**Background**

A polar research station needs an unmanned four-wheeled rover to carry instruments over drifted snow and frozen lakes, far from mains power. It travels to its site on a cargo sled, which calls for a small stance. At work it carries a tall wind turbine and crosses rough ground, which calls for a wide one. The rover therefore has a transforming chassis that changes between the two by itself.

**Goals**

- Stowed, it stands on its wheels within 2.05 × 2.05 m.
- Deployed, its tyre centres are at least 1.7 m apart across and 1.5 m lengthwise. The change takes 30 s at most.
- It turns on the spot.
- It drives at 0.45 m/s on the level, climbs 10° continuously and 20° in short pulls. Rolling resistance is taken as a tenth of the weight.
- It holds on a 20° slope without power.
- Deployed, all four wheels stay on the ground when two diagonal ones stand 300 mm higher than the others.
- Deployed on level ground, it has 350 mm of clearance under the middle 1.2 m of its width.
- It carries 450 N of instruments on its deck, and a forward scanning rangefinder at least 1.5 m up.

**Constraints**

- One rover is built a year.
- All-up mass is 900 kg at most, and mean pressure under the tyres 90 kPa at most.
- It works in air down to −40 °C and in blown snow.
- The supply is 48 V.
- The station supplies a 400 W wind turbine with a 1.17 m rotor, which clamps on 50 mm pipe. Its hub must stand at least 3.5 m up and bear 680 N of storm thrust.
- Stop buttons on the rover and a radio stop must cut all drives.

---

## What the two stances ask for

At 900 kg each wheel carries 900 × 9.81 / 4 = 2.2 kN. On two diagonal wheels it is 4.4 kN. A wide snow tyre 762 mm across runs at 0.7 bar, so it presses on the snow with about 70 kPa.

| Choice | Option | Outcome |
|---|---|---|
| Stance | Fixed | A 1.7 m track plus 268 mm of wheel outside each tyre centre is 2.24 m: too wide for the sled |
| | Sliding axles, with steering at each wheel | Two driven motions at every wheel, and long slides in the snow |
| | **Four-bar linkage at each wheel** | One motion spreads, straightens and steers |
| Suspension | Rigid frame | A 300 mm diagonal step lifts a wheel |
| | **Two pitching bogies and an averaging beam** | All wheels stay down, without springs |
| Wheel drive | 100:1 reducer alone | 137 N m, where 229 is needed |
| | **Reducer and spur gears, 218:1** | 290 N m |

## One linkage that spreads and steers

The upper link is 445 mm long, the lower one 387 mm, and the output link that carries the wheel has 243 mm between its pins. When the upper link swings 61° inward, the wheel moves 301 mm in and 337 mm lengthwise and stands straight again. A swing of 22° outward toes it in by 49°. The line from the rover's centre to the wheel then stands at 52°, so a point turn scrubs a little.

One steering drive on each side turns a 20-tooth pinion between two racks, which move in opposite ways. Each rack works a pushrod on the joint between upper and output link. The lower joint can't be the driven one: the lower link turns back near the deployed place, so one position of it would mean two positions of the wheel.

Stowed, the lower link stands 12.5° short of its dead point, 1.5 mm off its stop on the bogie's flange. Past the point turn, a wing on the upper tip post meets the upper link. Without it a hard inward push could fold the linkage through.

## Torque where it is needed

On a slope, a wheel needs 2207 N × 0.381 m × (sin + 0.1 cos).

| Axis | Needed | Given |
|---|---|---|
| Wheel, 10° | 229 N m | 290 N m rated |
| Wheel, 20° | 367 N m | 705 N m peak |
| Both racks of a side over most of their travel, tyres dragged at 0.8 friction and up to 1.8 times as far as the racks move | about 6.4 kN | 364 N m / 0.030 m = 12.1 kN, or 11.1 kN at 10 A |

Close to the stowed place the tyres move up to 7.3 times as far as the racks. At 0.3 friction, as on packed snow, this takes 9.7 kN; at 0.8 it takes 25.8 kN, beyond the steering's peak of 17.8, and the wheel drives must help.

If one wheel blocks, the whole peak of 535 N m goes into one rack: 17.8 kN. At 30° to the rail this puts 20.6 kN on a pushrod, whose rod ends bear 23.2 kN. This counts the reducer at 70 % efficiency; above 79 % the rod ends are overloaded, so the 16 A limit has to be set for the reducer's best efficiency. At steeper angles the amplifier's limit falls from 16 to 10 A.

All six drives share their housings, motor and brake. The steering takes a 150:1 reducer and a 19:52 gear pair.

## Fitting the drive inside the wheel

A fixed hollow axle runs through the wheel on two taper roller bearings. The drive hangs beside it at 105 mm and reaches 167 mm from the wheel's axis, within a drum of 200 mm inner radius. Its pinion turns a gear that also seats the outer bearing. Two disc springs under the lock nut keep the bearings loaded when the aluminium drum shrinks more than the steel axle.

The 4 N m brake closes without current. Through 218:1 it holds about 870 N m at each wheel; a 20° slope asks for 288.

## Four wheels on broken snow

Each bogie pitches 12° either way, which lets its axles differ by 2 × 870 × sin 12° = 362 mm. On two diagonal wheels a stop buffer takes 4.4 kN × 870 / 330 = 11.6 kN, and it is rated at 20 kN. The buffers strike beams that run through both side plates of the body.

The bogies are screwed and dowelled, so every rail bed and bearing seat is finished on a loose piece. The body is welded, and its pivot seats are cut afterwards.

## A mast for 680 N

Three nested tubes all reach down to the foot, undrilled. The worst section is where the 60 mm tube ends: 680 N × 1763 mm on the two inner tubes gives 129 MPa, and 6061-T6 yields at 240. The overturning moment is 2.7 kN m, against 6.2 kN m from the rover's weight when deployed, even at 725 kg.

## Materials and processes for one rover

| Pieces | Material | Process and what it asks |
|---|---|---|
| Body frame | 6061-T6 tube and plate | Saw, laser, weld; seats routed last |
| Outer hubs, most bogie plates, links and arms | 6061-T6 | Mill; pockets with cutter radii |
| Upper links, drive brackets | 7075-T6 | Mill; the most loaded pieces of their kind |
| Inner hubs, housings, cartridges | 6061-T6 | Turn |
| Gears, pinions | 16MnCr5 | Turn, hob, case harden |
| Racks | C45 | Saw, mill, induction harden |
| Shafts, hinge pins | 42CrMo4 | Turn |
| Axles | S355 | Turn, weld, grind seats |
| Deck, trays, drums | 5052-H32 | Laser; deck bent, drums rolled |
| Shells | ASA | Vacuum form, rout; screws in oversize holes let them shrink |
| Steering gear case | PA12 | Nylon powder printing |

Motors, reducers, brakes, bearings, rails, tyres and most electronics are bought.

## Power, warmth and looms

A 48 V, 60 Ah battery and a petrol generator sit low between the bogies. The turbine and two small solar panels add charge. Two contactors cut all six amplifiers when a button or the radio opens the stop loop.

The bay loses about 40 W/K. A 500 W heater and 200 W of computers hold it some 17 K above the air.

Each drive has one 12 mm loom. It leaves through the hollow bogie pivot. A wheel's loom loops out of the outrigger, follows the upper and output links, and plugs into the axle.

## Building it and getting back in

1. Build the drives on the bench; weld the frame and cut its pivot seats.
2. Assemble the bogies with steering and links, then screw them to their pivots through the window in the outrigger's end.
3. Build each wheel on its axle and bolt it to its arm.
4. Add deck, supply and looms, then front shell, sensor frame, rear shell, mast and turbine.

Small jobs go through an oval hatch in the tail. To take off the rear shell, the mast must be drawn first.

## Check against the brief

| Target | Verdict |
|---|---|
| Stowed 2.05 m square | Met: 1.83 × 1.83 m |
| Tyre centres 1.7 and 1.5 m | Met: 1.89 and 1.74 m |
| Change in 30 s | Met in speed: 19 s; the wheel drives' share of the force close to the stowed place to be worked out, then tested |
| Turn on the spot | Met, with about 3° of scrub |
| 0.45 m/s | Met: 0.55 m/s |
| Climb 10° and 20° | Met in torque; grip to be tested |
| Hold on 20° | Met in brake torque; grip to be tested |
| 300 mm diagonal step | Met: 362 mm |
| 350 mm clearance | Met: 404 mm under the brace's screws |
| 450 N on deck | To be tested; 95 MPa if all of it stands on one bearer's end, where welded 6061-T6 bears about 115 |
| Rangefinder at 1.5 m | Met: about 1.73 m |
| One a year | Met: only the two shells need a forming tool of their own |
| 900 kg | To be weighed: planned at 725 kg, but the pieces come nearer 820, and the instruments add 46 |
| 90 kPa | To be tested; about 70 |
| −40 °C, blown snow | Open: shells and deck need a lining, or the electronics must be bought for that cold; then to be tested |
| 48 V | Met: battery, amplifiers and turbine are all made for it |
| Turbine hub at 3.5 m | Met: 4.02 m |
| 680 N thrust | Met in the tubes; welded foot to be tested |
| Stops | Met by the circuit; to be tested |

These weak spots stay open:

- A blocked wheel puts an estimated 25 kN on the worst hinge bearing, which bears 28, and brings the lug under it close to yield. The current limit must come down, or the 22 mm lug grow thicker.
- The shells and deck are unlined, so at −40 °C the electronics sit near −23 °C and the heater draws heavily on the supply. Both need a lining, or the electronics must be bought for that cold.
- The wheel arms hang to 310 mm beside the tyres, outside the middle 1.2 m. The station has yet to say whether its drifts ask for more there.
- The bogies pass the nose by only 14 mm, where snow may pack. A scraper or a wider gap has to be drawn.

design.py (build123d, millimetres) builds the pieces and their assembly, and ends with product, the parts list, where each made piece names the folder of its shop programs. Its other words: bodies: what moves as one, the first standing still; joins: how the copies of a body hold; joints: a tree, each at 0 in the pose drawn; stops: copies that meet at the end of a range; loops: pins that close a linkage; couples: gears, screws, belts and cables; rolls: how it runs on the floor; cables: drawn only; order: each copy with the way it comes from, and how far; show: about six seconds of the product at work; set: formed after fitting; along: threaded on before the wire is fixed; carries: the load of its use; yearly: how many are made in a year; spec: the ratings, loads, sizes and flows of such a product; drives: what moves each axis; tolerances: datums, sizes and fits that matter, by piece. Part 1 of 6:

FILE: design.py
"""Four-wheeled polar rover with a transforming chassis. +X is its left, -Y is forward."""
import math
from collections import defaultdict
from functools import cache

from build123d import *


# ---------------------------------------------------------------- chassis, left front corner as deployed
TYRE_R = 381
AXLE_Y = -870
WHEEL_X = 757  # inboard face of the wheel
UPPER_ROOT, UPPER_TIP = (820, -90), (685, -514)  # pins of the upper link
LOWER_ROOT, LOWER_TIP = (300, -798), (685, -757)  # pins of the lower link
UPPER_Z, LOWER_Z = 737, 567
UPPER_L, LOWER_L = math.dist(UPPER_ROOT, UPPER_TIP), math.dist(LOWER_ROOT, LOWER_TIP)
STOWED, POINT_TURN = -61.07, 22.32  # swing of the upper link; the wheel stands straight, and at 49 degrees
STOWED_LEAN, STOP_GAP = 12.5, 1.5  # stowed, the lower link stands so many degrees short of its dead point, and so far from its stop
LINK_H, LINK_T, LUG_T, FORK, LINK_RIM, POCKET_R = 238, 40, 22, 39, 16, 11
POST_W, POST_H, CAGE_ROOM, POST_SCREWS = 50, 192, 32, (-60, -42, -15, 15, 42, 60)
TONGUE_W, TONGUE_H, TONGUE_RELIEF = 30, 4, 0.5  # each post has a tongue in a milled groove; at a link's root it stands on the tongue, at the tip on its shoulders
WING_REACH, WING_DROP, WING_ANGLE = 55, 8, 55.5  # steering stop on the upper tip post; the upper link lies on it when it stands so far inboard, just past the point turn
HINGE_SEAL, CUP_DEPTH, PIN_PILOT, PILOT_L = (22, 40, 7), 24.5, 25, 7
PIN_AF, PIN_HEAD, PIN_THREAD, PIN_SHIM = 30, 10, 24, (25, 35, 1)
SPINE_X, SPINE_T, ARM_T = UPPER_TIP[0], 50, 25
SPINE_Y, SPINE_Z = (UPPER_TIP[1] + LOWER_TIP[1]) / 2, (UPPER_Z + LOWER_Z) / 2
ARM_X = SPINE_X + SPINE_T / 2
ARM_SCREWS = [(55, 150), (-55, 25), (55, -25), (-55, -150)]  # from the middle of the spine
ARM_EYE, ARM_EYE_D = (45, 98), 28
AXLE_PCD, AXLE_SCREWS, ELBOW_R = 100, 8, 36

# ---------------------------------------------------------------- bogie and steering; its plates are finished singly, then screwed and dowelled
PIVOT_Z, BOGIE_PITCH = 750, 12
WEB_X, WEB_T, WEB_LOW, WEB_TOP = 219, 15, 461, 704
WEB_FACE, WEB_END = WEB_X + WEB_T, POST_W / 2 - LOWER_ROOT[1]
FLANGE_Z, FLANGE_W, FLANGE_T = 677, 90, 12
FLANGE_POCKET, FLANGE_POCKET_X, FLANGE_POCKETS = (52, 120, 8), WEB_FACE + 54, [134 + 130 * k for k in range(4)]  # in its underside
RIGGER_W, RIGGER_LOW, RIGGER_TOP, RIGGER_T, CHEEK_T, CHEEK_LOW = 128, 412, 832, 10, 15, 706
RIGGER_END, END_T, END_LOW = UPPER_ROOT[0] + POST_W / 2, 20, 618
END_WINDOW, END_WINDOW_Z = (92, 164), 733  # the upright opening between the hinge posts; a driver reaches the pivot's screws through it
BRACE_KNEE, BRACE_ANGLE, BRACE_R = 545, 38, 20
BULKHEAD_X, MOUNT_T, PINION_SEAT, PINION_HOLE = 480, 25, 20, 68
CHEEK_Y, CHEEK_TOP, FLANGE_MID = (RIGGER_W - CHEEK_T) / 2, RIGGER_TOP - RIGGER_T, FLANGE_Z + FLANGE_T / 2
CHEEK_SCREWS, CHEEK_DOWELS, BULKHEAD_SCREWS, BULKHEAD_DOWELS = (716, 735, 754, 792, 811), (773,), (741, 808), (760,)  # heights
END_SCREWS, END_DOWELS = (474, 522, 546, 570, 594, 618, 666), (498, 642)  # heights
TOP_SCREWS, FOOT_SCREWS, FLANGE_END_SCREWS = [280 + 76 * k for k in range(8)], (280, 308), (246, 266)  # from the centre line
FLANGE_SCREWS = [75 * (k + 0.5) for k in range(-11, 11)]
BRACE_SCREWS = {"web": (-50, -25, 0, 25, 50), "bulkhead": (-35, 0, 35), "end": (-50, 0, 50)}
HEAD_ROOM = {6: 6.5, 8: 8.5}  # depth of the counterbores
LOOM_HOLE_X, LOOM_HOLE_D = 700, 70
PINION_Z, RAIL_OFFSET = 550, 97
ROD_OFFSET, EYE_OFFSET = 45, 85  # from the pinion's height to a pushrod's outer eye, and to its inner one, which stands over the rail
CLEVIS_GAP, CLEVIS_LUG, CLEVIS_REACH = 21.2, 10, 20  # room for a rod end's ball, the lug under the screw's head, and metal round the screw
RAIL_L, RAIL_MID, RAIL_W, RAIL_H, RAIL_SCREWS, RAIL_PITCH = 880, -160, 23, 40, 15, 60
BED_W, BED_DEPTH = 25, 1  # each rail lies against the inner wall of a milled bed
BED_X, BED_OFFSET = WEB_FACE - BED_DEPTH, RAIL_OFFSET + (BED_W - RAIL_W) / 2
CARRIAGES, CARRIAGE_L, CARRIAGE_BLOCK, CARRIAGE_PITCH, BRACKET_T = (-62, 62), 104.6, 78.6, (50, 35), 18
RACK_M, RACK_W, RACK_TEETH, RACK_PINION, RACK_SCREWS = 3, 30, 78, 20, [(28 * k - 70, 46) for k in range(6)]
RACK_SHIFT = -RAIL_MID  # from the slide bracket to the middle of its rack
RACK_COVER, COVER_PILLARS = (700, 69, 2), (70, 360, 650)
RACK_R, RACK_BACK = RACK_M * RACK_PINION / 2, RACK_M * RACK_PINION / 2 + RACK_W - RACK_M
ROD_X, ROD_L, ROD_TUBE = 322, 655, 579  # seen from above, the rod is so long and stands 5 to 55 degrees to its rail
STEER_M, STEER_PINION, STEER_GEAR, STEER_WAVE = 2.5, 19, 52, 150  # 411 to 1
STEER_CENTRES = STEER_M * (STEER_PINION + STEER_GEAR) / 2
GUIDE_SCREWS, GUIDE_T, CAP_PCD, CAP_T, PIVOT_PCD, LIMIT_PITCH, SENSOR_PITCH = (-24, -8, 8, 24), 12, 84, 9, 96, 18, 60
BUMPER_D, STEER_GEAR_X, STEER_GEAR_AF, GEAR_SPACER = 24, BULKHEAD_X - 33, 27, 2
CASE_R, CASE_DEPTH, CASE_WALL, CASE_EAR, CASE_SCREWS = (72, 61), 50, 2.5, 4, [(s * y, z) for s in (1, -1) for y, z in ((71, 62), (56, -56))]
PIVOT_SCREWS, DRIVER_D = [90 + turn + aside for turn in (0, 180) for aside in (-50, -25, 25, 50)], 17  # angles that a straight driver reaches through the outrigger
EAR_Y, EAR_Z, BEAM_R, BEAM_Z, BEAM_T, HANGER_T = 455, 740, 249, 860, 15, 12  # averaging link
BEAM_COLLAR, BEAM_FROM, BEAM_HUB, BEAM_BUSH = 5.5, 8, (36, 62), (20, 23, 21.5, 30, 1.5)  # the rods act midway between the two bushes
BUFFER_X, BUFFER_Y, BUFFER_D, BUFFER_H = WEB_FACE, 330, 63, 25
BLOCK_Z, BLOCK_W, BLOCK_T, BLOCK_PITCH, STRIKE_T, STOP_TUBE = 729, 64, 20, 44, 10, (50, 5)
BUFFER_TOP = BLOCK_Z + BLOCK_T + BUFFER_H

# ---------------------------------------------------------------- drive unit; z runs from its mounting face toward the pinion
DRIVE_D, MOTOR_D, NOSE_D, DRIVE_PCD, DRIVE_SCREWS = 124, 116, 74, 100, 6
FLEX_Z, SPLINE_Z, MOTOR_Z, STATOR_Z, BELL_Z, BRAKE_Z, COVER_Z = -58, -82, -96, -124, -160, -172, -228
FLEX_PCD, FLEX_SCREWS, SPLINE_SCREWS, SPLINE_START, BRAKE_PCD, BRAKE_L = 40, 8, 12, 15, 72, 36.3
PINION_AF, PINION_FROM, PINION_TO, BEARING_GAP = 24, 30, 62, 24
BOARD_Z, BOARD_D, BOARD_PITCH, GLAND_R = -215, 44, 34, 42
BOARD_T, GLAND_KNEE, GLAND_TURN = 1.6, 22, 25
MAGNET_D, MAGNET_H, MAGNET_Z = 6, 4, BOARD_Z + BOARD_T + 2.5  # the encoder's magnet, which the rotor shaft's end holds over the chip
SKIRT_Z, SKIRT_SEAL = -70, (57.5, 2, 3, 1.5)  # the cover reaches over all joints of the housings; its O-ring's radius, cord, and groove
BRAKE_D, COVER_BORE, LEAD_SLOT, LEAD_SLOT_R = 87, 110, (20, 9), 42.5  # the motor's lead leaves by a slot in the end bell and runs between brake and cover
SOCKET_FLANGE, SOCKET_THREAD, SOCKET_L, PLUG_KNEE = 4, 14, 26, 42
SOCKET_SQUARE, SOCKET_PITCH = 32, 24  # flange of the axle's socket

# ---------------------------------------------------------------- wheel; z runs outward from its inboard face
WHEEL_M, WHEEL_PINION, WHEEL_GEAR, WHEEL_WAVE = 3, 22, 48, 100  # 218 to 1
WHEEL_CENTRES = WHEEL_M * (WHEEL_PINION + WHEEL_GEAR) / 2
DRUM_D, DRUM_T = 406, 3  # 16 inch bead seat; the drum would buckle at 9 bar in the tyre
RING_T, RING_R, RING_BORE_R, INNER_RING_T, INNER_RING_R, INNER_BORE_R, INNER_SCREW_R = 8, 276, 184, 5, 281, 215, 238
STATIONS, SPACER_SCREW_R, SPACER_W, SPACER_DEPTH = 15, 243, 45, 50
BEAD_IN, BEAD_OUT, HUB_Z, RING_Z, HUB_FACE, CAP_Z = 20, 358, 411, 425, 441, 457
HUB_PILOT, HUB_SCREW_R, DRUM_SCREW_R, HUB_SCREWS, END_RING_T = 208, 116, 192, 8, 20
REGISTER_D, REGISTER_H, DISC_T, HUB_D, HUB_SEAT, HUB_BORE = 398, 3, 14, 256, 31, 70  # both hubs are centred on faces that are cut after welding, each from its own end of the drum
HUB_POCKET = (138, 174, 14)  # radii and depth of the hollows behind the outer hub
HUB_RING_R, HUB_RING_H, HUB_RING_CREST, HUB_RING_FLOOR = 137, 20, 8, 5  # the dished ring round the inner hub; its floor lies under the hub's screws
HUB_PLAY = 0.2  # of each hub in its register; the cups then stand within 2 minutes of arc
RIM_BORE_R, RIM_SCREW_R, BEAD_T = 165, 180, 22
AXLE_FACE, AXLE_TUBE, BRACKET_Z, GEAR_Z = ARM_X + ARM_T - WHEEL_X, (125, 290), 329, 360
INNER_CUP_Z, OUTER_CUP_Z, GEAR_SCREW_R, SLOT_Z = 61, 368, 52, 194
SPOKE_W, SPOKE_R, WINDOW_R, WINDOW_SCREW_R, WINDOW_T, CAP_SCREW_R = 50, (66, 132), 148, 141, 3, 41
GEAR_W, CLAMP_SCREW, LOOM_SLOT, AXLE_D, AXLE_BORE, AXLE_SPIGOT, WELD_BEVEL = 30, (-50, 26), (16, 48), 54, 28, 30, 6
# Face seals of the wheel: radius, cord, width and depth of the groove
INNER_SEAL, OUTER_SEAL, RIM_SEAL, WINDOW_SEAL, SCREW_SEAL = (123.5, 2, 2.7, 1.5), (180, 2, 2.7, 1.5), (191, 2, 2.7, 1.5), (135.5, 3, 3.5, 2), (3.75, 1.5, 1.7, 1.15)
BOSS_W, BOSS_H, VALVE_R, AIR_D, AIR_Z = 20, 30, 150, 5, 57  # leads the air from the valve into the tyre
BOSS_END = round(math.sqrt((DRUM_D / 2 - DRUM_T) ** 2 - (BOSS_W / 2) ** 2) - 0.05, 1)
CLEAT_R, CLEAT_PITCH, CLEAT_ANGLE = 168, 36, 90
TREAD_PITCHES, TREAD_DEPTH = 36, 13

# ---------------------------------------------------------------- body
TUBE, TUBE_WALL, FRAME_X, FRAME_LOW, FRAME_TOP = 30, 3, 190, 485, 985  # centre lines of the rails
BAY = 2 * FRAME_X - TUBE
RAIL_FRONT, KEEL_FRONT, TAIL_Y, NOSE_Y, DIAGONAL_ANGLE = -535, -180, 830, -866, 25
SIDE_T, SIDE_W, CARTRIDGE_D, CARTRIDGE_PCD, CARTRIDGE_FLANGE = 15, 200, 124, 146, 170
CARTRIDGE_SEAT = FRAME_X - 1  # cut on the welded frame, from outside
NOSE_T, NOSE_LOW, BADGE, BADGE_Z, BADGE_PITCH = 6, 785, (420, 116), 831, 320
SHELF_Z, BATTERY_Y, GENERATOR_Y = 596, -245, 385
TANK, TANK_AT, TANK_PITCH = (180, 190, 260), (70, 730), 110  # it is filled from behind, under the panel, or drawn out there
EXHAUST_AT, EXHAUST_D, EXHAUST_WALL, EXHAUST_R, EXHAUST_END = (-50, 555), 28, 1.5, 45, (870, 435)  # it blows out behind the deck
EXHAUST_PITCH, EXHAUST_FLANGE_T, EXHAUST_HOLE = 48, 4, 76
RESISTOR, RESISTOR_AT, RESISTOR_PITCH, RESISTOR_FOOT = (250, 80, 40), (-690, 855), 232, 2.5  # in the open air under the nose
HANGER_HOLE, HANGER_HOLES = 14, [(x, 950 - BEAM_Z) for x in (-40, 40)]  # for the resistors' leads
DECK_Z, DECK_T, DECK_FOLD, DECK_SLOPE, DECK_R = FRAME_TOP + TUBE / 2, 4, -540, 17.7, 6
DECK_TOP = DECK_Z + DECK_T
BEARER_L, BEARER_Y, BOLT_ASIDE = 1500, (-425, 130, 720), 28
CRUSH_SLEEVES = {6: (6.4, 9, TUBE - TUBE_WALL), 8: (8.4, 12, TUBE - TUBE_WALL)}  # carry a bolt's pull across a tube
MAST_Y, MAST_BOLTS, MAST_BASE_T, SOCKET_D, SOCKET_TOP = 270, (2 * FRAME_X, 130), 15, 70, 1524  # the socket is low enough for the rear shell to lift off it
MAST_FOOT = DECK_TOP + MAST_BASE_T
# Across, wall and top of each tube. All three reach down to the foot, undrilled, so that 680 N at the hub bends none by more than 130 MPa
MAST_TUBES = [(60, 2.3, 2257), (55, 2.3, 3118), (50, 3, 3940)]
MAST_TOP = MAST_TUBES[-1][2]
COLLAR_H, COLLAR_WALL, COLLAR_LUG, COLLAR_SLIT, COLLAR_PLAY = 36, 8, 24, 2, 0.05
PANEL_Z, PANEL = 880, (2 * FRAME_X + TUBE, 180)
# The boxes are screwed to the deck, which takes their heat. The bay loses 40 W/K: heater and computers keep it 17 K above the air
STOP_BOARD, STOP_BOARD_HOLES, STOP_BOARD_AT = (150, 100), [(x, y) for x in (-70, 0, 70) for y in (-45, 45)], (430, 270)
STANDOFF_H, STANDOFF_STUD, GUARD = 30, 6, (170, 120, 3)
SUPPLY_TERMINAL, RELAY_TERMINAL, CHANNEL_TERMINAL = (-68, 25), (-68, -15), (68, 5)
LOOP_TERMINALS, BRAKE_TERMINALS = [(x, 42) for x in (-20, 20, 45)], [(x, -42) for x in (-51, -33, -15, 15, 33, 51)]
MAST_HOLE_D, AIR_HOLE_D, LEAD_HOLE_D = SOCKET_D + 6, 90, 12
LOOM_D, SIGNAL_D, POWER_D, WIRE_D = 12, 3.5, 14, 6
PORT_D, ENTRY_PLACES = 50, {"Loom entry": (100, 0), "Supply entry": (0, -120), "Panel entry": (145, 770), "Charge entry": (-145, 770)}  # each side has a loom entry
DECK_PORTS = [*ENTRY_PLACES.values(), (-ENTRY_PLACES["Loom entry"][0], 0), (0, MAST_Y)]  # the last opens only into the mast
TURBINE_PORT = (-110, 400)  # the turbine plugs in under the deck
CARD_BAY, CARD_BAY_Z, CARDS, CARD_PITCH, SUPPLY_W, BAY_BAR = (252, 184, 170), 180, 9, 21, 48, 12  # the motion computer's open back: a power module, a bar, and the cards
CASE_FAN_D, CASE_FAN_PITCH, CASE_FAN_Z, CASE_FAN_T, TERMINAL_PITCH = 110, 120, 185, 25, 15  # the science computer's two fans, and the ways of the terminal rows
# Bought electronics on the deck: size, screw pitch, places
EQUIPMENT = {
    "Motion computer": ((280, 250, 280), (220, 200), [(400, 560)]),
    "Navigation computer": ((280, 250, 230), (220, 200), [(-400, 560)]),
    "Science computer": ((260, 220, 270), (220, 160), [(0, 560)]),
    "Servo amplifier": ((46, 190, 112), (0, 170), [(s * x, -10) for s in (1, -1) for x in (330, 420, 510)]),
    "Voltage converter": ((100, 160, 45), (0, 140), [(90, -290), (-90, -290)]),
    "Charge controller": ((150, 120, 55), (120, 0), [(-400, -290)]),
    "Network radio": ((180, 120, 45), (150, 0), [(400, -290)]),
    "Contactor": ((60, 60, 70), (44, 0), [(0, -260), (240, -280)]),
    "Safety relay": ((70, 115, 100), (0, 90), [(590, 270)]),
    "Bus bar": ((220, 40, 60), (200, 0), [(0, 75)]),
    "Heater": ((120, 110, 90), (90, 0), [(-430, 270)]),
    "Brake chopper": ((90, 120, 60), (0, 100), [(-240, -280)]),
    "Charge block": ((210, 40, 90), (180, 0), [(0, 772)]),
    "Terminal row": ((210, 40, 90), (180, 0), [(335, 772)]),
    "Input module": ((280, 40, 60), (250, 0), [(610, 772)]),
    "Fan thermostat": ((60, 40, 70), (44, 0), [(-400, 772)]),
    "Shell socket": ((70, 40, 74), (54, 0), [(-250, 772)]),
}

# ---------------------------------------------------------------- shell and roof
SHELL_T, SHELL_X, ROOF_X, ROOF_Z, SEAM_Y, CREASE_R = 4, 875, 510, 1500, -100, 30
CROWN_Y, CROWN_R, TAIL_DRAFT, TAIL_R = -205, 680, 3, 100
SEAM_STRIP = (SEAM_Y - 16, SEAM_Y + 13)  # bonded on the rear shell, it laps over the front one
SIDE_SLOPE = math.degrees(math.atan2(SHELL_X - ROOF_X, ROOF_Z - DECK_TOP))
FLANK_LOW = 870
# The flank of the front shell is ruled between these plan points at FLANK_LOW and at the roof
FLANK = [((951, -464), (482, -368)), ((779, -658), (422, -503)), ((553, -766), (327, -662)), ((331, -853), (199, -838)), ((37, -980), (71, -936))]
TRIM_H, TRIM_T, RIM_GAP, RIM_SEAL_H = 28, 2, 4, 6  # the shells stand on their cleats, which squeeze the foam under the rim by a third
RIVET_PITCH, RIVET_RISE, RIVET_HOLE = 40, 16, 3.3
SHELL_CLEATS, CLEAT_X, CLEAT_L, CLEAT_SCREWS = (-150, -50, 770), 835, 50, (46, 30)  # two screws hold each to the flank: so far up the slope, and so far apart
CLEAT_HOLE, CLEAT_WASHER = 16, (8.4, 30, 1.5)  # the shells may shrink 4 mm at each cleat in the cold
VENT, VENT_AT, VENT_T, VENT_BOLTS, FAN_Y, FAN = (136, 570, 82), (302, 200), 1.5, (-120, 240), -210, 92
VENT_COLLAR, FILTER_D = (AIR_HOLE_D + 10, 5, 35), 112  # snow that enters a vent drains off round the collar, and the air passes a foam ring
STRAP_W, STRAP_Y = 18, 50
LID, LID_OPENING, LID_PITCH, CLINCH_D = (106, 150), (76, 116), 134, 5.4  # the lids give on to filter and fan lead
SOLAR, SOLAR_AT, SOLAR_SCREWS = (330, 430, 42), (315, 335), (280, 380)  # place: up the slope, along the rover
LEDGE, LEDGE_T = 30, 3
HANDLE_PITCH, SIDE_HANDLE, TAIL_HANDLE = 110, (170, -45), (470, 330)
PATCH, PATCH_H, PATCH_SCREWS = (430, 230), 200, 20
PATCH_OPENING, PATCH_T, INSERT_D = (378, 178), 4, 5  # the oval is the service hatch
ROOF_PLATE, PLATE_T = (392, 4, 24), 1.5  # width, and angles from the crown
HATCH_W, HATCH_TOP, HATCH_DROP, HATCH_LAP = 240, 51, 17, 22  # angles from the crown to its top edge, and on to the middle of its round foot
HATCH_SCREWS = ((1, (-85, -62, 62, 85)), (HATCH_DROP, (-109, 109)), (26.2, (0,)))  # rows, by their angle from the top edge
# The surround guards the nose on both sides of the hatch: angle of its foot, half its outline from there upward, and its rows of rivets
SURROUND_FOOT, SURROUND = 81, [(245, -5, 0), (230, 58, 200), (257, 172, 3), (170, 62, 260), (108, 12, 120)]
SURROUND_RIVETS = ((1.2, (-222, -150, 150, 222)), (7.5, (-218, 218)))
BAR_Y, BAR_Z, BAR_D, BAR_WALL, BAR_L = -190, 1680, 40, 3, 1510
FOOT_Y, FOOT_PITCH, FOOT_T, POST_CAP_T, CHEEK_X, PLATE8 = -150, 50, 6, 10, 84, 8
LASER, LASER_AT, LASER_TILT, LASER_SCREWS = (156, 155, 195), (-412, 1788), 22, (100, 130)
CAMERA, CAMERA_X, CAMERA_AT, CAMERA_TILT, CAMERA_PITCH = (74, 215, 68), 112, (-600, 1580), 25, 120
ANTENNA_X, ANTENNA_D, ANTENNA_Z, STOP_Z = 535, 30, (1610, 2600), 1790
VANE_X, VANE_D, VANE_Z, CLAMP_OFFSET, CLAMP_GRIPS = -712, 16, (1650, 2790), 42, (-13, 13)
GPS_X, GPS_Y, GPS_T, GPS_ARM, GPS_ARM_ASIDE, GPS_COPE = 225, 220, 4, (25, 2), 22, 4  # its arm is a square tube, coped to lie on the bar
GPS_Z = BAR_Z + BAR_D / 2 - GPS_COPE + GPS_ARM[0]
TURBINE_Z, TURBINE_YAW, BLADE_R, ROTOR_Y = 4020, 13, 585, -78

# ---------------------------------------------------------------- standard parts
BEARINGS = {6003: (17, 35, 10), 22205: (25, 52, 23), "NUP206": (30, 62, 16)}  # the 22205 is the wide, sealed kind
TAPER_BEARINGS = {32203: (17, 40, 17.25, 16, 14), 30208: (40, 80, 19.75, 18, 16), 30211: (55, 100, 22.75, 21, 18)}  # bore, outside, in all, cone, cup
PITCH = {3: 0.5, 4: 0.7, 5: 0.8, 6: 1, 8: 1.25, 10: 1.5, 12: 1.75, 16: 2, 24: 1.5}
CLEAR = {3: 3.4, 4: 4.5, 5: 5.5, 6: 6.6, 8: 9, 10: 11, 12: 13.5}
CAP_HEAD = {3: (5.5, 2.5), 4: (7, 3), 5: (8.5, 4), 6: (10, 5), 8: (13, 6), 10: (16, 8), 12: (18, 10), 16: (24, 14)}  # head, key
BUTTON_HEAD = {4: (7.6, 2.2, 2.5), 5: (9.5, 2.75, 3), 6: (10.5, 3.3, 4), 8: (14, 4.4, 5)}  # head, height, key
NUTS = {6: (10, 7), 8: (13, 9.2), 12: (18, 14.4), 16: (24, 19.6)}  # across flats, height with the nylon collar
ROD_ENDS = {12: (16, 12, 32, 22.2, 54, 33), 16: (21, 15, 42, 28.6, 66, 40)}  # ball width, eye width, eye, ball, length, thread
# Parallel keys: width, height, length, floor of the seat from the axis, place along the shaft
AXLE_KEY = (14, 9, 40, 18.5, BRACKET_Z + 12)
ROTOR_KEYS = [(5, 5, 14, 4, z) for z in (MOTOR_Z + 5, BRAKE_Z - 9)]
KEY_PLAY, HEX_PLAY = 0.3, 0.1  # over a key, and across the flats of a hexagon
LOCK_NUTS = {40: (56, 12), 55: (75, 13.5)}  # outside, and height with the nylon collar
BACKLASH, SEAT = 0.2, 0.01  # play of teeth; how tight a radial bearing sits on its shaft and in its housing
FLOAT = 0.015  # play of the rotor's floating bearing in its aluminium seat, which closes by 0.025 at -40 C
DISC_SPRING = (40.5, 70, 4, 5.25)  # bore, outside, thickness, fitted height; 5.6 free. A pair presses with 7 kN, and with 5 kN when the drum has shrunk at -40 C
DOWEL_D, DOWEL_L, DOWEL_HOLE, DOWEL_DEPTH = 8, 30, 7.99, 18
SHOULDER_D, SHOULDER_L, SHOULDER_THREAD = 16, 40, 12
CUP_SEAT = {32203: 39.96, 30208: 79.96, 30211: 99.94}  # press fits for the cups of the taper roller bearings
SHELL_WASHER = (6.4, 24, 1.5)  # spreads an M6 over the plastic
SINK = 13.44  # head of a countersunk M6
UP = (Align.CENTER, Align.CENTER, Align.MIN)
DOWN = (Align.CENTER, Align.CENTER, Align.MAX)
X, Y, Z = Vector(1, 0, 0), Vector(0, 1, 0), Vector(0, 0, 1)


# ================================================================ helpers
def polar(r, degrees):
    return r * math.cos(math.radians(degrees)), r * math.sin(math.radians(degrees))


def facing(point, z_dir, x_dir=None):
    """A place at the point whose own z looks along z_dir."""
    z_dir = Vector(z_dir).normalized()
    return Location(Plane(point, x_dir or (Y if abs(z_dir.X) > 0.5 else X), z_dir))


def ring_of(r, count, z=0, start=0, down=False):
    """Places on a bolt circle."""
    return [Rot(0, 0, start + 360 * k / count) * Pos(r, 0, z) * Rot(180 * down, 0, 0) for k in range(count)]


def grid_of(dx, dy):
    return sorted({(sx * dx / 2 + 0.0, sy * dy / 2 + 0.0) for sx in (-1, 1) for sy in (-1, 1)})


def steps(z, *lengths):
    """Corners (radius, z) of a stepped contour that starts at z, from (diameter, ends at) pairs."""
    corners = []
    for d, end in lengths:
        corners += [(d / 2, z), (d / 2, end)]
        z = end
    return corners


def lathe_section(outside, inside=(), edge=0.5):
    """Half section of a turned piece from its two contours, both by rising z; square outer corners get a lead-in chamfer."""
    inside = list(inside) or [(0, outside[0][1]), (0, outside[-1][1])]
    loop, corners = [Vector(p) for p in list(outside) + inside[::-1]], []
    for a, b, c in zip(loop[-1:] + loop, loop, loop[1:] + loop[:1]):
        before, after = (b - a).normalized(), (c - b).normalized()
        if edge and b.X > 0 and before.cross(after).Z > 0.99 and min((b - a).length, (c - b).length) > 2.4 * edge:
            corners += [b - before * edge, b + after * edge]
        else:
            corners.append(b)
    return Plane.XZ * Face(Wire.make_polygon(corners))


def outline(corners, r=0):
    """A flat face through the corners (x, y) or (x, y, radius)."""
    with BuildSketch() as sketch:
        Polygon(*[c[:2] for c in corners], align=None)
        for c in corners:
            if radius := (c[2] if len(c) > 2 else r):
                fillet(sketch.vertices().sort_by_distance(Vector(c[:2]))[0], radius)
    face = sketch.face()
    return face if face.normal_at().Z > 0 else -face


def rounded(face, r):
    """The faces with all their corners rounded."""
    return fillet(face.vertices(), r)


def tapped(d, depth=None):
    """Threaded hole at the current places; a blind one is drilled three pitches deeper."""
    Hole(d / 2, depth) if depth is None else Cylinder(d / 2, depth, align=DOWN, mode=Mode.SUBTRACT)
    if depth:
        Cylinder(round(d - PITCH[d] + 0.01, 1) / 2, depth + 3 * PITCH[d], align=DOWN, mode=Mode.SUBTRACT)


def sunk(d, depth):
    """Clearance hole with a counterbore for a cap screw."""
    CounterBoreHole(CLEAR[d] / 2, (CAP_HEAD[d][0] + 1) / 2, depth)


def keyseat(width, high, length, floor, z):
    """Seat for a parallel key on the +X side of a shaft."""
    with BuildSketch(Plane((floor, 0, z), Z, X)) as seat:
        SlotOverall(length, width)
    extrude(seat.sketch, amount=high, mode=Mode.SUBTRACT)


def keyway(width, high, length, floor, z):
    """Broached keyway on the +X side of a bore."""
    Box(floor + high + KEY_PLAY, width, 1000, align=(Align.MIN, Align.CENTER, Align.CENTER), mode=Mode.SUBTRACT)


def hexagon(flats):
    return outline([polar(flats / math.sqrt(3), 60 * k) for k in range(6)])


def hexagon_seat(flats, z0, z1):
    """Flats on a shaft, for a hub that is broached to that size."""
    extrude(Pos(0, 0, z0) * (Face(Wire.make_circle(flats)) - hexagon(flats - HEX_PLAY)), amount=z1 - z0, dir=Z, mode=Mode.SUBTRACT)


def seal_groove(seal, z, way):
    """Groove in the face at z; way is 1 if the metal lies above that face."""
    r, _, wide, deep = seal
    extrude(Pos(0, 0, z) * (Face(Wire.make_circle(r + wide / 2)) - Face(Wire.make_circle(r - wide / 2))), amount=deep, dir=Z * way, mode=Mode.SUBTRACT)


def gear_face(module, teeth):
    """Involute spur gear, 20 degrees, with a tooth on +X."""
    pitch = module * teeth / 2
    base, root, tip = pitch * math.cos(math.radians(20)), pitch - 1.25 * module, pitch + module
    involute = lambda r: math.degrees(math.tan(a := math.acos(min(base / r, 1))) - a)
    half = lambda r: 90 / teeth - math.degrees(BACKLASH / 2 / pitch) + involute(pitch) - involute(r)
    low, edges = max(base, root), []
    radii = [low + (tip - low) * f for f in (0, 0.08, 0.25, 0.5, 0.75, 1)]
    for k in range(teeth):
        at = 360 * k / teeth
        rise, fall = [polar(r, at - half(r)) for r in radii], [polar(r, at + half(r)) for r in radii]
        feet = [polar(root, at + turn) for turn in (-half(root), half(root), 360 / teeth - half(root))]
        edges += [Edge.make_spline(rise), Edge.make_three_point_arc(rise[-1], polar(tip, at), fall[-1]), Edge.make_spline(fall[::-1]), Edge.make_line(feet[1], feet[2])]
        if base > root:
            edges += [Edge.make_line(feet[0], rise[0]), Edge.make_line(fall[0], feet[1])]
    return Face(Wire(edges))


def cut_teeth(module, teeth, z0, z1):
    gaps = Face(Wire.make_circle(module * teeth / 2 + 2 * module)) - gear_face(module, teeth)
    extrude(Pos(0, 0, z0) * gaps, amount=z1 - z0, dir=Z, mode=Mode.SUBTRACT)


def carriage_y(swing=0):
    """Where the front pushrod's carriage stands when the upper link has swung so far."""
    tip = Vector(UPPER_ROOT) + (Vector(UPPER_TIP) - Vector(UPPER_ROOT)).rotate(Axis.Z, swing)
    return tip.Y + math.sqrt(ROD_L ** 2 - (tip.X - ROD_X) ** 2)


def steering(swing):
    """Turn of the rack pinion from the deployed place."""
    return round(math.degrees((carriage_y(swing) - carriage_y()) / RACK_R), 1)


# ================================================================ standard parts
@cache
def make_cap_screw(d, length):
    head, key = CAP_HEAD[d]
    with BuildPart() as screw:
        revolve(lathe_section(steps(-length, (d, 0), (head, d)), edge=0), Axis.Z)
        with BuildSketch(Plane.XY.offset(d)):
            RegularPolygon(key / 2, 6, major_radius=False)
        extrude(amount=-0.55 * d, mode=Mode.SUBTRACT)
    return screw.part


@cache
def make_button_screw(d, length):
    head, high, key = BUTTON_HEAD[d]
    with BuildPart() as screw:
        revolve(lathe_section([(d / 2, -length), (d / 2, 0), (head / 2, 0), (0.42 * head, 0.6 * high), (0.62 * key, high)], edge=0), Axis.Z)
        with BuildSketch(Plane.XY.offset(high)):
            RegularPolygon(key / 2, 6, major_radius=False)
        extrude(amount=-0.6 * high, mode=Mode.SUBTRACT)
    return screw.part


@cache
def make_flat_screw(d, length):
    with BuildPart() as screw:
        revolve(lathe_section([(d / 2, -length), (d / 2, (d - SINK) / 2), (SINK / 2, 0)], edge=0), Axis.Z)
        with BuildSketch():
            RegularPolygon(2, 6, major_radius=False)
        extrude(amount=-2.5, mode=Mode.SUBTRACT)
    return screw.part


@cache
def make_set_screw(d, length):
    with BuildPart() as screw:
        revolve(lathe_section(steps(-length, (d, 0))), Axis.Z)
        with BuildSketch():
            RegularPolygon(d / 4, 6, major_radius=False)
        extrude(amount=-d / 2, mode=Mode.SUBTRACT)
    return screw.part


@cache
def make_shoulder_screw():
    with BuildPart() as screw:  # its origin is at the shoulder's end
        revolve(lathe_section(steps(-18, (SHOULDER_THREAD, -4), (9.57, 0), (SHOULDER_D - 0.03, SHOULDER_L), (24, SHOULDER_L + 10)), edge=0.3), Axis.Z)
        with BuildSketch(Plane.XY.offset(SHOULDER_L + 10)):
            RegularPolygon(4, 6, major_radius=False)
        extrude(amount=-6.6, mode=Mode.SUBTRACT)
    return screw.part


@cache
def make_dowel():
    with BuildPart() as pin:
        revolve(lathe_section(steps(0, (DOWEL_D, DOWEL_L)), edge=0.8), Axis.Z)
    return pin.part


@cache
def make_rivet(grip):
    with BuildPart() as rivet:  # drawn set, with its mandrel's head in it
        revolve(lathe_section(steps(-grip - 3, (4.2, -grip), (3.2, 0), (6.7, 0.5)) + [(1, 1.3)], edge=0), Axis.Z)
    return rivet.part


@cache
def make_disc_spring():
    bore, outside, thick, high = DISC_SPRING
    with BuildPart() as spring:
        revolve(Plane.XZ * outline([(bore / 2, 0), (outside / 2, high - thick), (outside / 2, high), (bore / 2, thick)]), Axis.Z)
    return spring.part


@cache
def make_nut(d, thin=False):
    flats, high = NUTS[d]
    with BuildPart() as nut:
        with BuildSketch():
            RegularPolygon(flats / 2, 6, major_radius=False, rotation=30 * thin)
        extrude(amount=d / 2 if thin else 0.72 * high)
        if not thin:
            Cylinder(0.46 * flats, high, align=UP)
        Hole(d / 2)
    return nut.part


@cache
def make_sleeve(bore, outside, length):
    with BuildPart() as sleeve:
        Cylinder(outside / 2, length, align=UP)
        Hole(bore / 2)
    return sleeve.part


@cache
def make_key(width, high, length, *place):
    with BuildPart() as key:
        with BuildSketch(Plane((0, 0, 0), Z, X)):
            SlotOverall(length, width)
        extrude(amount=high)
    return key.part


@cache
def make_bearing_ring(size, outer):
    bore, outside, wide = BEARINGS[size]
    split = bore + 0.32 * (outside - bore)
    with BuildPart() as ring:  # balls and rollers are drawn as part of the rings
        revolve(lathe_section(steps(0, (outside if outer else split, wide)), steps(0, (split + 0.2 if outer else bore, wide))), Axis.Z)
    return ring.part


@cache
def make_taper_cup(size):
    bore, outside, _, _, wide = TAPER_BEARINGS[size]
    race = outside / 2 - 0.24 * (outside - bore) / 2 - 1
    with BuildPart() as cup:
        revolve(lathe_section(steps(0, (outside, wide)), [(race - 0.18 * wide, 0), (race + 0.09 * wide, wide)]), Axis.Z)
    return cup.part


@cache
def make_taper_cone(size):
    bore, outside, total, wide, cup = TAPER_BEARINGS[size]
    section = (outside - bore) / 2
    race = lambda z: outside / 2 - 0.24 * section - 1.05 - 0.18 * cup + 0.27 * z
    low, high, rib = total - 0.9 * wide, total - 0.2 * wide, bore / 2 + 0.4 * section
    with BuildPart() as cone:  # rollers and cage drawn as one band
        revolve(lathe_section([(bore / 2 + 0.18 * section, total - wide), (bore / 2 + 0.18 * section, low), (race(low), low), (race(high), high), (rib, high), (rib, total)], steps(total - wide, (bore, total))), Axis.Z)
    return cone.part


@cache
def make_seal(bore, outside, wide):
    r, big = bore / 2, outside / 2
    with BuildPart() as seal:
        revolve(Plane.XZ * outline([(r + 1, 0), (big, 0), (big, wide), (big - 2, wide), (big - 2, 2), (r + 3, 2), (r + 3, wide - 1), (r + 1, wide - 1), (r, wide - 2), (r, wide - 3), (r + 1, wide - 5)]), Axis.Z)
    return seal.part


@cache
def make_o_ring(r, cord, *groove):
    with BuildPart() as ring:  # the round cord is drawn eight-sided
        with BuildSketch(Plane.XZ), Locations((r, 0)):
            RegularPolygon(cord / 2, 8, major_radius=False, rotation=22.5)
        revolve(axis=Axis.Z)
    return ring.part


@cache
def make_lock_nut(d):
    outside, high = LOCK_NUTS[d]
    with BuildPart() as nut:
        revolve(lathe_section([(0.44 * outside, 0), (outside / 2, 2.5)] + steps(2.5, (outside, high - 3.5), (outside - 6, high))[1:], steps(0, (d, high))), Axis.Z)
        with PolarLocations(outside / 2, 4):
            Box(5, 6, 2 * high, mode=Mode.SUBTRACT)
    return nut.part


@cache
def make_v_ring(d):
    r = (d - 0.08) / 2
    with BuildPart() as ring:  # its lip runs on the face at z = 0
        revolve(Plane.XZ * outline([(r, 2.5), (r + 4, 0), (r + 4, 0.8), (r + 1.8, 3), (r + 4, 3), (r + 2.5, 7.5), (r, 7.5)]), Axis.Z)
    return ring.part


@cache
def make_rod_end(d):
    _, wide, eye, ball, length, thread = ROD_ENDS[d]
    with BuildPart() as end:
        Cylinder(eye / 2, wide)
        with BuildSketch(Plane.YZ.offset(length - thread - 7)):
            Circle(wide / 2 - 0.5)
        extrude(amount=7)
        with BuildSketch(Plane.YZ.offset(length - thread)):
            Circle(d / 2)
        extrude(amount=thread)
        Sphere(ball / 2 + 0.05, mode=Mode.SUBTRACT)
    return end.part


@cache
def make_rod_end_ball(d):
    wide, _, _, ball, _, _ = ROD_ENDS[d]
    with BuildPart() as piece:
        Sphere(ball / 2)
        Box(ball, ball, wide, mode=Mode.INTERSECT)
        Hole(d / 2)
    return piece.part


@cache
def make_drive_socket():
    with BuildPart() as socket:  # for the motor, its Hall sensors, brake and encoder
        revolve(lathe_section(steps(-6, (20, 0), (30, SOCKET_FLANGE), (25, SOCKET_THREAD), (20, SOCKET_L))), Axis.Z)
    return socket.part


@cache
def make_axle_socket():
    with BuildPart() as socket:  # its key stands square to its flange
        revolve(lathe_section(steps(-6, (19.5, 0), (25, SOCKET_THREAD), (20, SOCKET_L))), Axis.Z)
        with BuildSketch():
            RectangleRounded(SOCKET_SQUARE, SOCKET_SQUARE, 3)
            with Locations(grid_of(SOCKET_PITCH, SOCKET_PITCH)):
                Circle(CLEAR[3] / 2, mode=Mode.SUBTRACT)
        extrude(amount=SOCKET_FLANGE)
    return socket.part


@cache
def make_drive_plug():
    with BuildPart() as plug:
        revolve(lathe_section(steps(SOCKET_FLANGE, (32, PLUG_KNEE + 14)), steps(SOCKET_FLANGE, (25, SOCKET_THREAD), (20.2, PLUG_KNEE + 10), (0, PLUG_KNEE + 14))), Axis.Z)
        with Locations(facing((10.5, 0, PLUG_KNEE), X)):
            Cylinder(10, 28, align=UP)
        with Locations(facing((0, 0, PLUG_KNEE), X)):
            Cylinder(6.2, 40, align=UP, mode=Mode.SUBTRACT)
    return plug.part


@cache
def make_angled_gland():
    with BuildPart() as gland:
        revolve(lathe_section(steps(-6, (20, 0), (24, GLAND_KNEE + 12))), Axis.Z)
        with Locations(facing((0, 0, GLAND_KNEE), X)):
            Cylinder(11, 40, align=UP)
            Cylinder(6.2, 40, align=UP, mode=Mode.SUBTRACT)
        with Locations((0, 0, GLAND_KNEE + 8)):
            Cylinder(7.5, GLAND_KNEE + 14, align=DOWN, mode=Mode.SUBTRACT)
    return gland.part


@cache
def make_tyre_valve():
    with BuildPart() as valve:
        revolve(lathe_section(steps(-10, (10, 0), (7.7, 12), (10, 22)), steps(-10, (4, 15), (0, 22))), Axis.Z)
        extrude(hexagon(14) - Face(Wire.make_circle(3)), amount=5)
    return valve.part


@cache
def make_grommet(hole, plate, lip=3):
    with BuildPart() as grommet:
        revolve(lathe_section(steps(-plate - 2, (hole + 2 * lip, -plate), (hole, 0), (hole + 6, 2)), steps(-plate - 2, (hole - 6, 2))), Axis.Z)
    return grommet.part


# ================================================================ drive unit, the same in wheels and steering
SKIRT_GROOVE = (SKIRT_Z - 5 - SKIRT_SEAL[2], SKIRT_Z - 5)


@cache
def make_output_housing():
    with BuildPart() as housing:
        revolve(lathe_section(steps(MOTOR_Z + 2, (MOTOR_D, SKIRT_Z), (DRIVE_D, 0), (NOSE_D - 0.04, MOUNT_T)),
                              steps(MOTOR_Z + 2, (110, SPLINE_Z), (86, -42), (62 - SEAT, -BEARING_GAP), (55, 0), (62 - SEAT, MOUNT_T))), Axis.Z)
        with Locations((0, 0, SKIRT_GROOVE[0])):
            add(make_sleeve(MOTOR_D - 2 * SKIRT_SEAL[3], DRIVE_D, SKIRT_SEAL[2]), mode=Mode.SUBTRACT)
        with Locations(ring_of(DRIVE_PCD / 2, DRIVE_SCREWS)):
            tapped(8, 16)
        with Locations(ring_of(DRIVE_PCD / 2, SPLINE_SCREWS, SPLINE_Z, SPLINE_START, down=True)):
            tapped(5, 18)
    return housing.part


@cache
def make_output_shaft():
    with BuildPart() as shaft:
        revolve(lathe_section(steps(FLEX_Z - 5, (25.97, FLEX_Z), (52, -41), (37, -40), (30 + SEAT, PINION_FROM - 1), (27, PINION_TO - 1))), Axis.Z)
        hexagon_seat(PINION_AF, PINION_FROM - 1, PINION_TO)
        with Locations(ring_of(FLEX_PCD / 2, FLEX_SCREWS, FLEX_Z, down=True)):
            tapped(8, 10.5)
        with Locations((0, 0, PINION_TO - 1)):
            tapped(6, 14)
    return shaft.part


@cache
def make_bearing_spacer():
    with BuildPart() as spacer:
        revolve(lathe_section(steps(-BEARING_GAP, (38, 0)), steps(-BEARING_GAP, (30.2, 0))), Axis.Z)
    return spacer.part


@cache
def make_seal_sleeve():
    with BuildPart() as sleeve:
        revolve(lathe_section(steps(16, (40, PINION_FROM)), steps(16, (30.05, PINION_FROM))), Axis.Z)
    return sleeve.part


@cache
def make_drive_pinion(module, teeth):
    with BuildPart() as pinion:
        revolve(lathe_section(steps(PINION_FROM, (module * (teeth + 2), PINION_TO)), steps(PINION_FROM, (PINION_AF - 0.2, PINION_TO))), Axis.Z)
        cut_teeth(module, teeth, PINION_FROM, PINION_TO)
        extrude(hexagon(PINION_AF), amount=PINION_TO, mode=Mode.SUBTRACT)
    return pinion.part


@cache
def make_circular_spline():
    with BuildPart() as spline:  # the fine teeth are drawn as smooth faces
        revolve(lathe_section(steps(MOTOR_Z, (109.98, SPLINE_Z)), steps(MOTOR_Z, (81.4, SPLINE_Z))), Axis.Z)
        with PolarLocations(DRIVE_PCD / 2, SPLINE_SCREWS, SPLINE_START):
            Hole(CLEAR[5] / 2)
    return spline.part


@cache
def make_flexspline():
    with BuildPart() as cup:
        revolve(lathe_section([(40.4, MOTOR_Z), (40.4, SPLINE_Z), (39.9, SPLINE_Z + 1), (39.9, FLEX_Z - 4), (36.4, FLEX_Z - 0.5), (26, FLEX_Z - 0.5), (26, FLEX_Z)],
                              [(38.9, MOTOR_Z), (38.9, FLEX_Z - 4.5), (36, FLEX_Z - 1.5), (26, FLEX_Z - 1.5), (26, FLEX_Z - 7), (13, FLEX_Z - 7), (13, FLEX_Z)], 0.2), Axis.Z)
        with PolarLocations(FLEX_PCD / 2, FLEX_SCREWS):
            Hole(CLEAR[8] / 2)
    return cup.part


@cache
def make_wave_generator():
    with BuildPart() as plug:
        revolve(lathe_section(steps(MOTOR_Z - 6, (31.4, MOTOR_Z + 0.3), (77.3, SPLINE_Z)), steps(MOTOR_Z - 6, (14, SPLINE_Z))), Axis.Z)
        keyway(*ROTOR_KEYS[0])
    return plug.part


@cache
def make_motor_housing():
    with BuildPart() as housing:  # its collar centres on the circular spline
        revolve(lathe_section(steps(BELL_Z, (MOTOR_D, MOTOR_Z + 1.5)),
                              steps(BELL_Z, (85.05, STATOR_Z), (82, -116), (35 + FLOAT, -105.5), (30, -104), (84, MOTOR_Z), (110, MOTOR_Z + 1.5))), Axis.Z)
        with PolarLocations(DRIVE_PCD / 2, SPLINE_SCREWS, SPLINE_START):
            Hole(CLEAR[5] / 2)
    return housing.part


@cache
def make_stator():
    with BuildPart() as stack:
        with Locations((0, 0, STATOR_Z)):
            Cylinder(42.5, 23, align=DOWN)
            Hole(31.5)
            with PolarLocations(31.5, 18):
                Box(2.4, 1.2, 23, align=DOWN, mode=Mode.SUBTRACT)
        with Locations((0, 0, STATOR_Z), (0, 0, STATOR_Z - 28.5)):
            add(make_sleeve(65.6, 80.6, 5.5))  # end turns
    return stack.part


@cache
def make_rotor():
    with BuildPart() as rotor:
        with Locations((0, 0, STATOR_Z + 2)):
            Cylinder(30.9, 27, align=DOWN)
            Hole(25.5)
            with PolarLocations(30.9, 20):
                Box(6, 0.5, 27, align=DOWN, mode=Mode.SUBTRACT)
    return rotor.part


@cache
def make_rotor_shaft():
    end = MAGNET_Z + MAGNET_H
    with BuildPart() as shaft:
        revolve(lathe_section(steps(end, (13.98, BRAKE_Z + 1), (17 + SEAT, BELL_Z), (21, -152), (55, -149), (50.97, -122), (21, -116), (17 + SEAT, MOTOR_Z - 6), (13.98, SPLINE_Z - 0.5))), Axis.Z)
        for key in ROTOR_KEYS:
            keyseat(*key)
        with Locations((0, 0, SPLINE_Z - 0.5)):
            tapped(4, 10)
    return shaft.part


@cache
def make_end_bell():
    with BuildPart() as bell:  # steel, since the brake rubs on it
        revolve(lathe_section(steps(BRAKE_Z, (MOTOR_D, BELL_Z), (85, BELL_Z + 2)), steps(BRAKE_Z, (30, BELL_Z - 10.3), (35 - SEAT, BELL_Z), (81, BELL_Z + 2))), Axis.Z)
        with Locations(ring_of(DRIVE_PCD / 2, SPLINE_SCREWS, BRAKE_Z, SPLINE_START, down=True)):
            sunk(5, 6)
        with Locations(ring_of(DRIVE_PCD / 2 + 2, 3, BRAKE_Z)):
            tapped(5)
        with Locations(ring_of(BRAKE_PCD / 2, 3, BRAKE_Z, 60)):
            tapped(4)
        with BuildSketch(), Locations((0, LEAD_SLOT_R)):
            SlotOverall(*LEAD_SLOT, rotation=90)
        extrude(amount=BRAKE_Z, mode=Mode.SUBTRACT)
    return bell.part


@cache
def make_brake():
    with BuildPart() as brake:
        revolve(lathe_section(steps(BRAKE_Z - BRAKE_L, (BRAKE_D, BRAKE_Z - 11.2), (BRAKE_D - 1, BRAKE_Z - 6)), steps(BRAKE_Z - BRAKE_L, (25, BRAKE_Z - 6))), Axis.Z)
        with Locations(ring_of(BRAKE_PCD / 2, 3, BRAKE_Z, 60)):
            Cylinder(4, 7, align=DOWN)
            Hole(2.15)
    return brake.part


@cache
def make_brake_disc():
    with BuildPart() as disc:
        revolve(lathe_section(steps(BRAKE_Z - 18, (24, BRAKE_Z - 5.9), (62, BRAKE_Z - 0.1)), steps(BRAKE_Z - 18, (14, BRAKE_Z - 0.1))), Axis.Z)
        keyway(*ROTOR_KEYS[1])
    return disc.part

@cache
def make_drive_cover():
    with BuildPart() as cover:
        revolve(lathe_section(steps(COVER_Z, (MOTOR_D, BRAKE_Z - 6), (DRIVE_D, SKIRT_Z - 0.5)), steps(COVER_Z, (0, COVER_Z + 6), (COVER_BORE, BRAKE_Z), (MOTOR_D + 0.2, SKIRT_Z - 0.5))), Axis.Z)
        with Locations(ring_of(DRIVE_PCD / 2 + 2, 3, COVER_Z)):
            Hole(CLEAR[5] / 2)
        with Locations((0, GLAND_R, COVER_Z)):
            Hole(10)  # M20 x 1.5 for the gland or socket
        with Locations((0, 0, COVER_Z)), GridLocations(BOARD_PITCH, 0, 2, 1):
            tapped(3)
    return cover.part


@cache
def make_encoder_board():
    with BuildPart() as board:
        Cylinder(BOARD_D / 2, BOARD_T, align=UP)
        with GridLocations(BOARD_PITCH, 0, 2, 1):
            Hole(1.6)
    return board.part


@cache
def make_magnet():
    with BuildPart() as magnet:
        Cylinder(MAGNET_D / 2, MAGNET_H, align=UP)
    return magnet.part


# ================================================================ wheel
AXLE_END, CONE_Z, NUT_Z = AXLE_FACE - 8, INNER_CUP_Z - TAPER_BEARINGS[30211][2], OUTER_CUP_Z + TAPER_BEARINGS[30208][2] + 2 * DISC_SPRING[3]
# Seal track, bearing seats and the drive's seat, all ground between centres once the axle is welded: diameter, from, to
ROOT_SEATS, TIP_SEATS = [(80, -2, 34), (54.99, CONE_Z, 64)], [(47.98, BRACKET_Z, BRACKET_Z + MOUNT_T + 4), (39.99, BRACKET_Z + MOUNT_T + 4, NUT_Z - 2.75)]


@cache
def make_axle_root():
    end, (track, journal) = AXLE_TUBE[0] + AXLE_SPIGOT, ROOT_SEATS
    with BuildPart() as root:  # three pieces for the short lathe, welded in line
        revolve(lathe_section(steps(AXLE_END, (49.95, AXLE_FACE), (124, track[1]), track[::2], (68, CONE_Z), journal[::2], (AXLE_D, AXLE_TUBE[0]), (AXLE_SPIGOT - 0.05, end)),
                              steps(AXLE_END, (20, AXLE_END + 12), (18.5, end))), Axis.Z)
        with Locations([facing((x, y, AXLE_END), -Z) for x, y in grid_of(SOCKET_PITCH, SOCKET_PITCH)]):  # these clock the socket to the bolt circle
            tapped(3, 8)
        with PolarLocations(AXLE_PCD / 2, AXLE_SCREWS, 180 / AXLE_SCREWS):
            tapped(10)
    return root.part


@cache
def make_axle_tube():
    (low, high), r = AXLE_TUBE, AXLE_D / 2
    with BuildPart() as tube:
        revolve(lathe_section([(r - WELD_BEVEL, low), (r, low + WELD_BEVEL), (r, high - WELD_BEVEL), (r - WELD_BEVEL, high)],
                              steps(low, (AXLE_SPIGOT, low + AXLE_SPIGOT + 1), (AXLE_BORE, high - AXLE_SPIGOT - 1), (AXLE_SPIGOT, high))), Axis.Z)
        with BuildSketch(Plane((0, 0, SLOT_Z), Z, -Y)):
            SlotOverall(LOOM_SLOT[1], LOOM_SLOT[0])
        extrude(amount=30, mode=Mode.SUBTRACT)
    return tube.part


@cache
def make_axle_tip():
    seat, journal = TIP_SEATS
    with BuildPart() as tip:  # M40 x 1.5 at its end
        revolve(lathe_section(steps(AXLE_TUBE[1] - AXLE_SPIGOT, (AXLE_SPIGOT - 0.05, AXLE_TUBE[1]), (AXLE_D, BRACKET_Z), seat[::2], journal[::2], (37, journal[2] + 4), (40, journal[2] + 17))), Axis.Z)
        keyseat(*AXLE_KEY)
    return tip.part


@cache
def make_inner_hub():
    with BuildPart() as hub:
        revolve(lathe_section(steps(BEAD_IN - 2, (HUB_PILOT - HUB_PLAY, HUB_SEAT), (HUB_D, HUB_SEAT + 12)) + [(92, HUB_SEAT + 12), (62, 56), (62, 66)],
                              [(96, BEAD_IN - 2), (66, 23)] + steps(23, (CUP_SEAT[30211], INNER_CUP_Z), (88, 66))), Axis.Z)
        with PolarLocations(HUB_SCREW_R, HUB_SCREWS):
            tapped(8)
        seal_groove(INNER_SEAL, HUB_SEAT, 1)
    return hub.part


@cache
def make_drive_bracket():
    with BuildPart() as bracket:
        with BuildSketch():
            with Locations((WHEEL_CENTRES, 0)):
                Circle(DRIVE_D / 2 + 2)
            Circle(44)
            make_hull()
            add(outline([(0, -26), (0, 26), (-65, 26, 6), (-65, -26, 6)]))
            fillet(vertices().filter_by(lambda v: abs(abs(v.Y) - 26) < 0.01 and -45 < v.X < -20), 9)
            Circle(24, mode=Mode.SUBTRACT)
            with Locations((WHEEL_CENTRES, 0)):
                Circle(NOSE_D / 2, mode=Mode.SUBTRACT)
            Rectangle(70, 3, align=(Align.MAX, Align.CENTER), mode=Mode.SUBTRACT)
        extrude(amount=MOUNT_T)
        keyway(*AXLE_KEY)
        with Locations([Pos(WHEEL_CENTRES, 0) * at for at in ring_of(DRIVE_PCD / 2, DRIVE_SCREWS, MOUNT_T)]):
            sunk(8, 9)
        with Locations(facing((*CLAMP_SCREW, MOUNT_T / 2), Y)):
            Cylinder(CLEAR[10] / 2, 26, align=DOWN, mode=Mode.SUBTRACT)
            tapped(10)
    return bracket.part


@cache
def make_drive_steady():
    with BuildPart() as steady:
        with BuildSketch():
            with Locations((WHEEL_CENTRES, 0)):
                Circle(MOTOR_D / 2 + 5)
            Circle(36)
            make_hull()
            Circle(27.15, mode=Mode.SUBTRACT)
            Rectangle(29, 16, align=(Align.MIN, Align.CENTER), mode=Mode.SUBTRACT)  # passes the key
            with Locations((WHEEL_CENTRES, 0)):
                with Locations((0, -GLAND_R)):
                    Circle(16, mode=Mode.SUBTRACT)
                with PolarLocations(DRIVE_PCD / 2 + 2, 3, 180):
                    Circle(3, mode=Mode.SUBTRACT)
        extrude(amount=PLATE8)
    return steady.part


@cache
def make_wheel_gear():
    with BuildPart() as gear:  # also the seat of the outer bearing
        revolve(lathe_section(steps(GEAR_Z, (WHEEL_M * (WHEEL_GEAR + 2), GEAR_Z + GEAR_W), (124, HUB_Z), (87.95, HUB_Z + 4)), steps(GEAR_Z, (70, OUTER_CUP_Z), (CUP_SEAT[30208], OUTER_CUP_Z + 18), (81, HUB_Z + 4))), Axis.Z)
        cut_teeth(WHEEL_M, WHEEL_GEAR, GEAR_Z, GEAR_Z + GEAR_W)
        with Locations(ring_of(GEAR_SCREW_R, 6, HUB_Z)):
            tapped(10, 15)
    return gear.part


DRUM_END = HUB_Z + REGISTER_H - END_RING_T


@cache
def make_drum():
    with BuildPart() as drum:
        Cylinder(DRUM_D / 2, DRUM_END - BEAD_IN, align=UP)
        Hole(DRUM_D / 2 - DRUM_T)
        with Locations(facing((0, 0, AIR_Z - BEAD_IN), X)):
            Cylinder(AIR_D / 2, DRUM_D, align=UP, mode=Mode.SUBTRACT)
    return drum.part


@cache
def make_valve_boss():
    foot = BEAD_IN + DISC_T
    with BuildPart() as boss:  # welded airtight into the corner between drum and disc
        with Locations((VALVE_R - BOSS_W / 2, 0, foot)):
            Box(BOSS_END - VALVE_R + BOSS_W / 2, BOSS_W, BOSS_H, align=(Align.MIN, Align.CENTER, Align.MIN))
        with Locations((VALVE_R, 0, foot)):
            Cylinder(3, AIR_Z + 3 - foot, align=UP, mode=Mode.SUBTRACT)
        with Locations(facing((VALVE_R, 0, AIR_Z), X)):
            Cylinder(AIR_D / 2, DRUM_D, align=UP, mode=Mode.SUBTRACT)
    return boss.part


@cache
def make_ring_plate(r, bore_r, thick, *circles):
    """A flat ring with bolt circles of (radius, count, hole) and, if wanted, the first one's angle."""
    with BuildPart() as ring:
        with BuildSketch():
            Circle(r)
            Circle(bore_r, mode=Mode.SUBTRACT)
            for radius, count, hole, *start in circles:
                with PolarLocations(radius, count, *start):
                    Circle(hole / 2, mode=Mode.SUBTRACT)
        extrude(amount=thick)
    return ring.part


@cache
def make_drum_disc():
    with BuildPart() as disc:
        with Locations((0, 0, BEAD_IN)):
            add(make_ring_plate(DRUM_D / 2 - DRUM_T - 0.2, HUB_PILOT / 2, DISC_T, (HUB_SCREW_R, HUB_SCREWS, CLEAR[8]), (RIM_SCREW_R, STATIONS, 8, 180 / STATIONS), (VALVE_R, 1, 10)))
        with Locations((0, 0, HUB_SEAT)):
            Cylinder(HUB_D / 2 + 1, DISC_T, align=UP, mode=Mode.SUBTRACT)
        seal_groove(RIM_SEAL, BEAD_IN, 1)
    return disc.part


@cache
def make_hub_ring():
    """Centred on the inner hub's pilot, it spreads the pull of the hub's screws and throws snow clear of the axle's seal."""
    bore, crest = HUB_PILOT / 2, BEAD_IN - HUB_RING_H
    with BuildPart() as ring:
        revolve(lathe_section([(HUB_RING_R, crest), (HUB_RING_R, crest + 6), (HUB_SCREW_R + 10, BEAD_IN)], [(HUB_RING_R - HUB_RING_CREST, crest), (bore, BEAD_IN - 4), (bore, BEAD_IN)]), Axis.Z)
        with Locations(ring_of(HUB_SCREW_R, HUB_SCREWS, crest, down=True)):
            sunk(8, HUB_RING_H - HUB_RING_FLOOR)
    return ring.part


def make_rim_flange():
    """The loose half of the two-piece rim; its screws clamp both beads on the bead lock."""
    return make_ring_plate(INNER_SCREW_R + 12, RIM_BORE_R, BEAD_IN - RING_T, (RIM_SCREW_R, STATIONS, CLEAR[8], 180 / STATIONS), (INNER_SCREW_R, STATIONS, 6))


@cache
def make_drum_ring():
    with BuildPart() as ring:
        add(make_ring_plate(DRUM_D / 2, 174, END_RING_T, (DRUM_SCREW_R, HUB_SCREWS, 8)))
        with Locations((0, 0, END_RING_T)):
            Cylinder(REGISTER_D / 2, REGISTER_H, align=DOWN, mode=Mode.SUBTRACT)
    return ring.part


def make_inner_ring():
    return make_ring_plate(INNER_RING_R, INNER_BORE_R, INNER_RING_T, (INNER_SCREW_R, STATIONS, CLEAR[6]))


def make_bead_ring():
    return make_ring_plate(RING_R, DRUM_D / 2 + 0.2, RING_T, (SPACER_SCREW_R, STATIONS, 6))


@cache
def make_outer_ring():
    with BuildPart() as ring:
        add(make_ring_plate(RING_R, RING_BORE_R, RING_T))
        with Locations(ring_of(SPACER_SCREW_R, STATIONS, RING_T)):
            CounterSinkHole(CLEAR[6] / 2, SINK / 2, counter_sink_angle=90)
    return ring.part


@cache
def make_ring_spacer():
    with BuildPart() as spacer:
        with BuildSketch():
            Rectangle(SPACER_W, SPACER_DEPTH, align=(Align.CENTER, Align.MIN))
            with Locations((0, 3)):
                Rectangle(SPACER_W - 6, SPACER_DEPTH, align=(Align.CENTER, Align.MIN), mode=Mode.SUBTRACT)
        extrude(amount=RING_Z - BEAD_OUT - RING_T)
    return spacer.part


def cleat_screws(z):
    return [Rot(0, 0, CLEAT_ANGLE + turn) * Pos(CLEAT_R, k * CLEAT_PITCH, z) for turn in (0, 180) for k in (-1, 0, 1)]
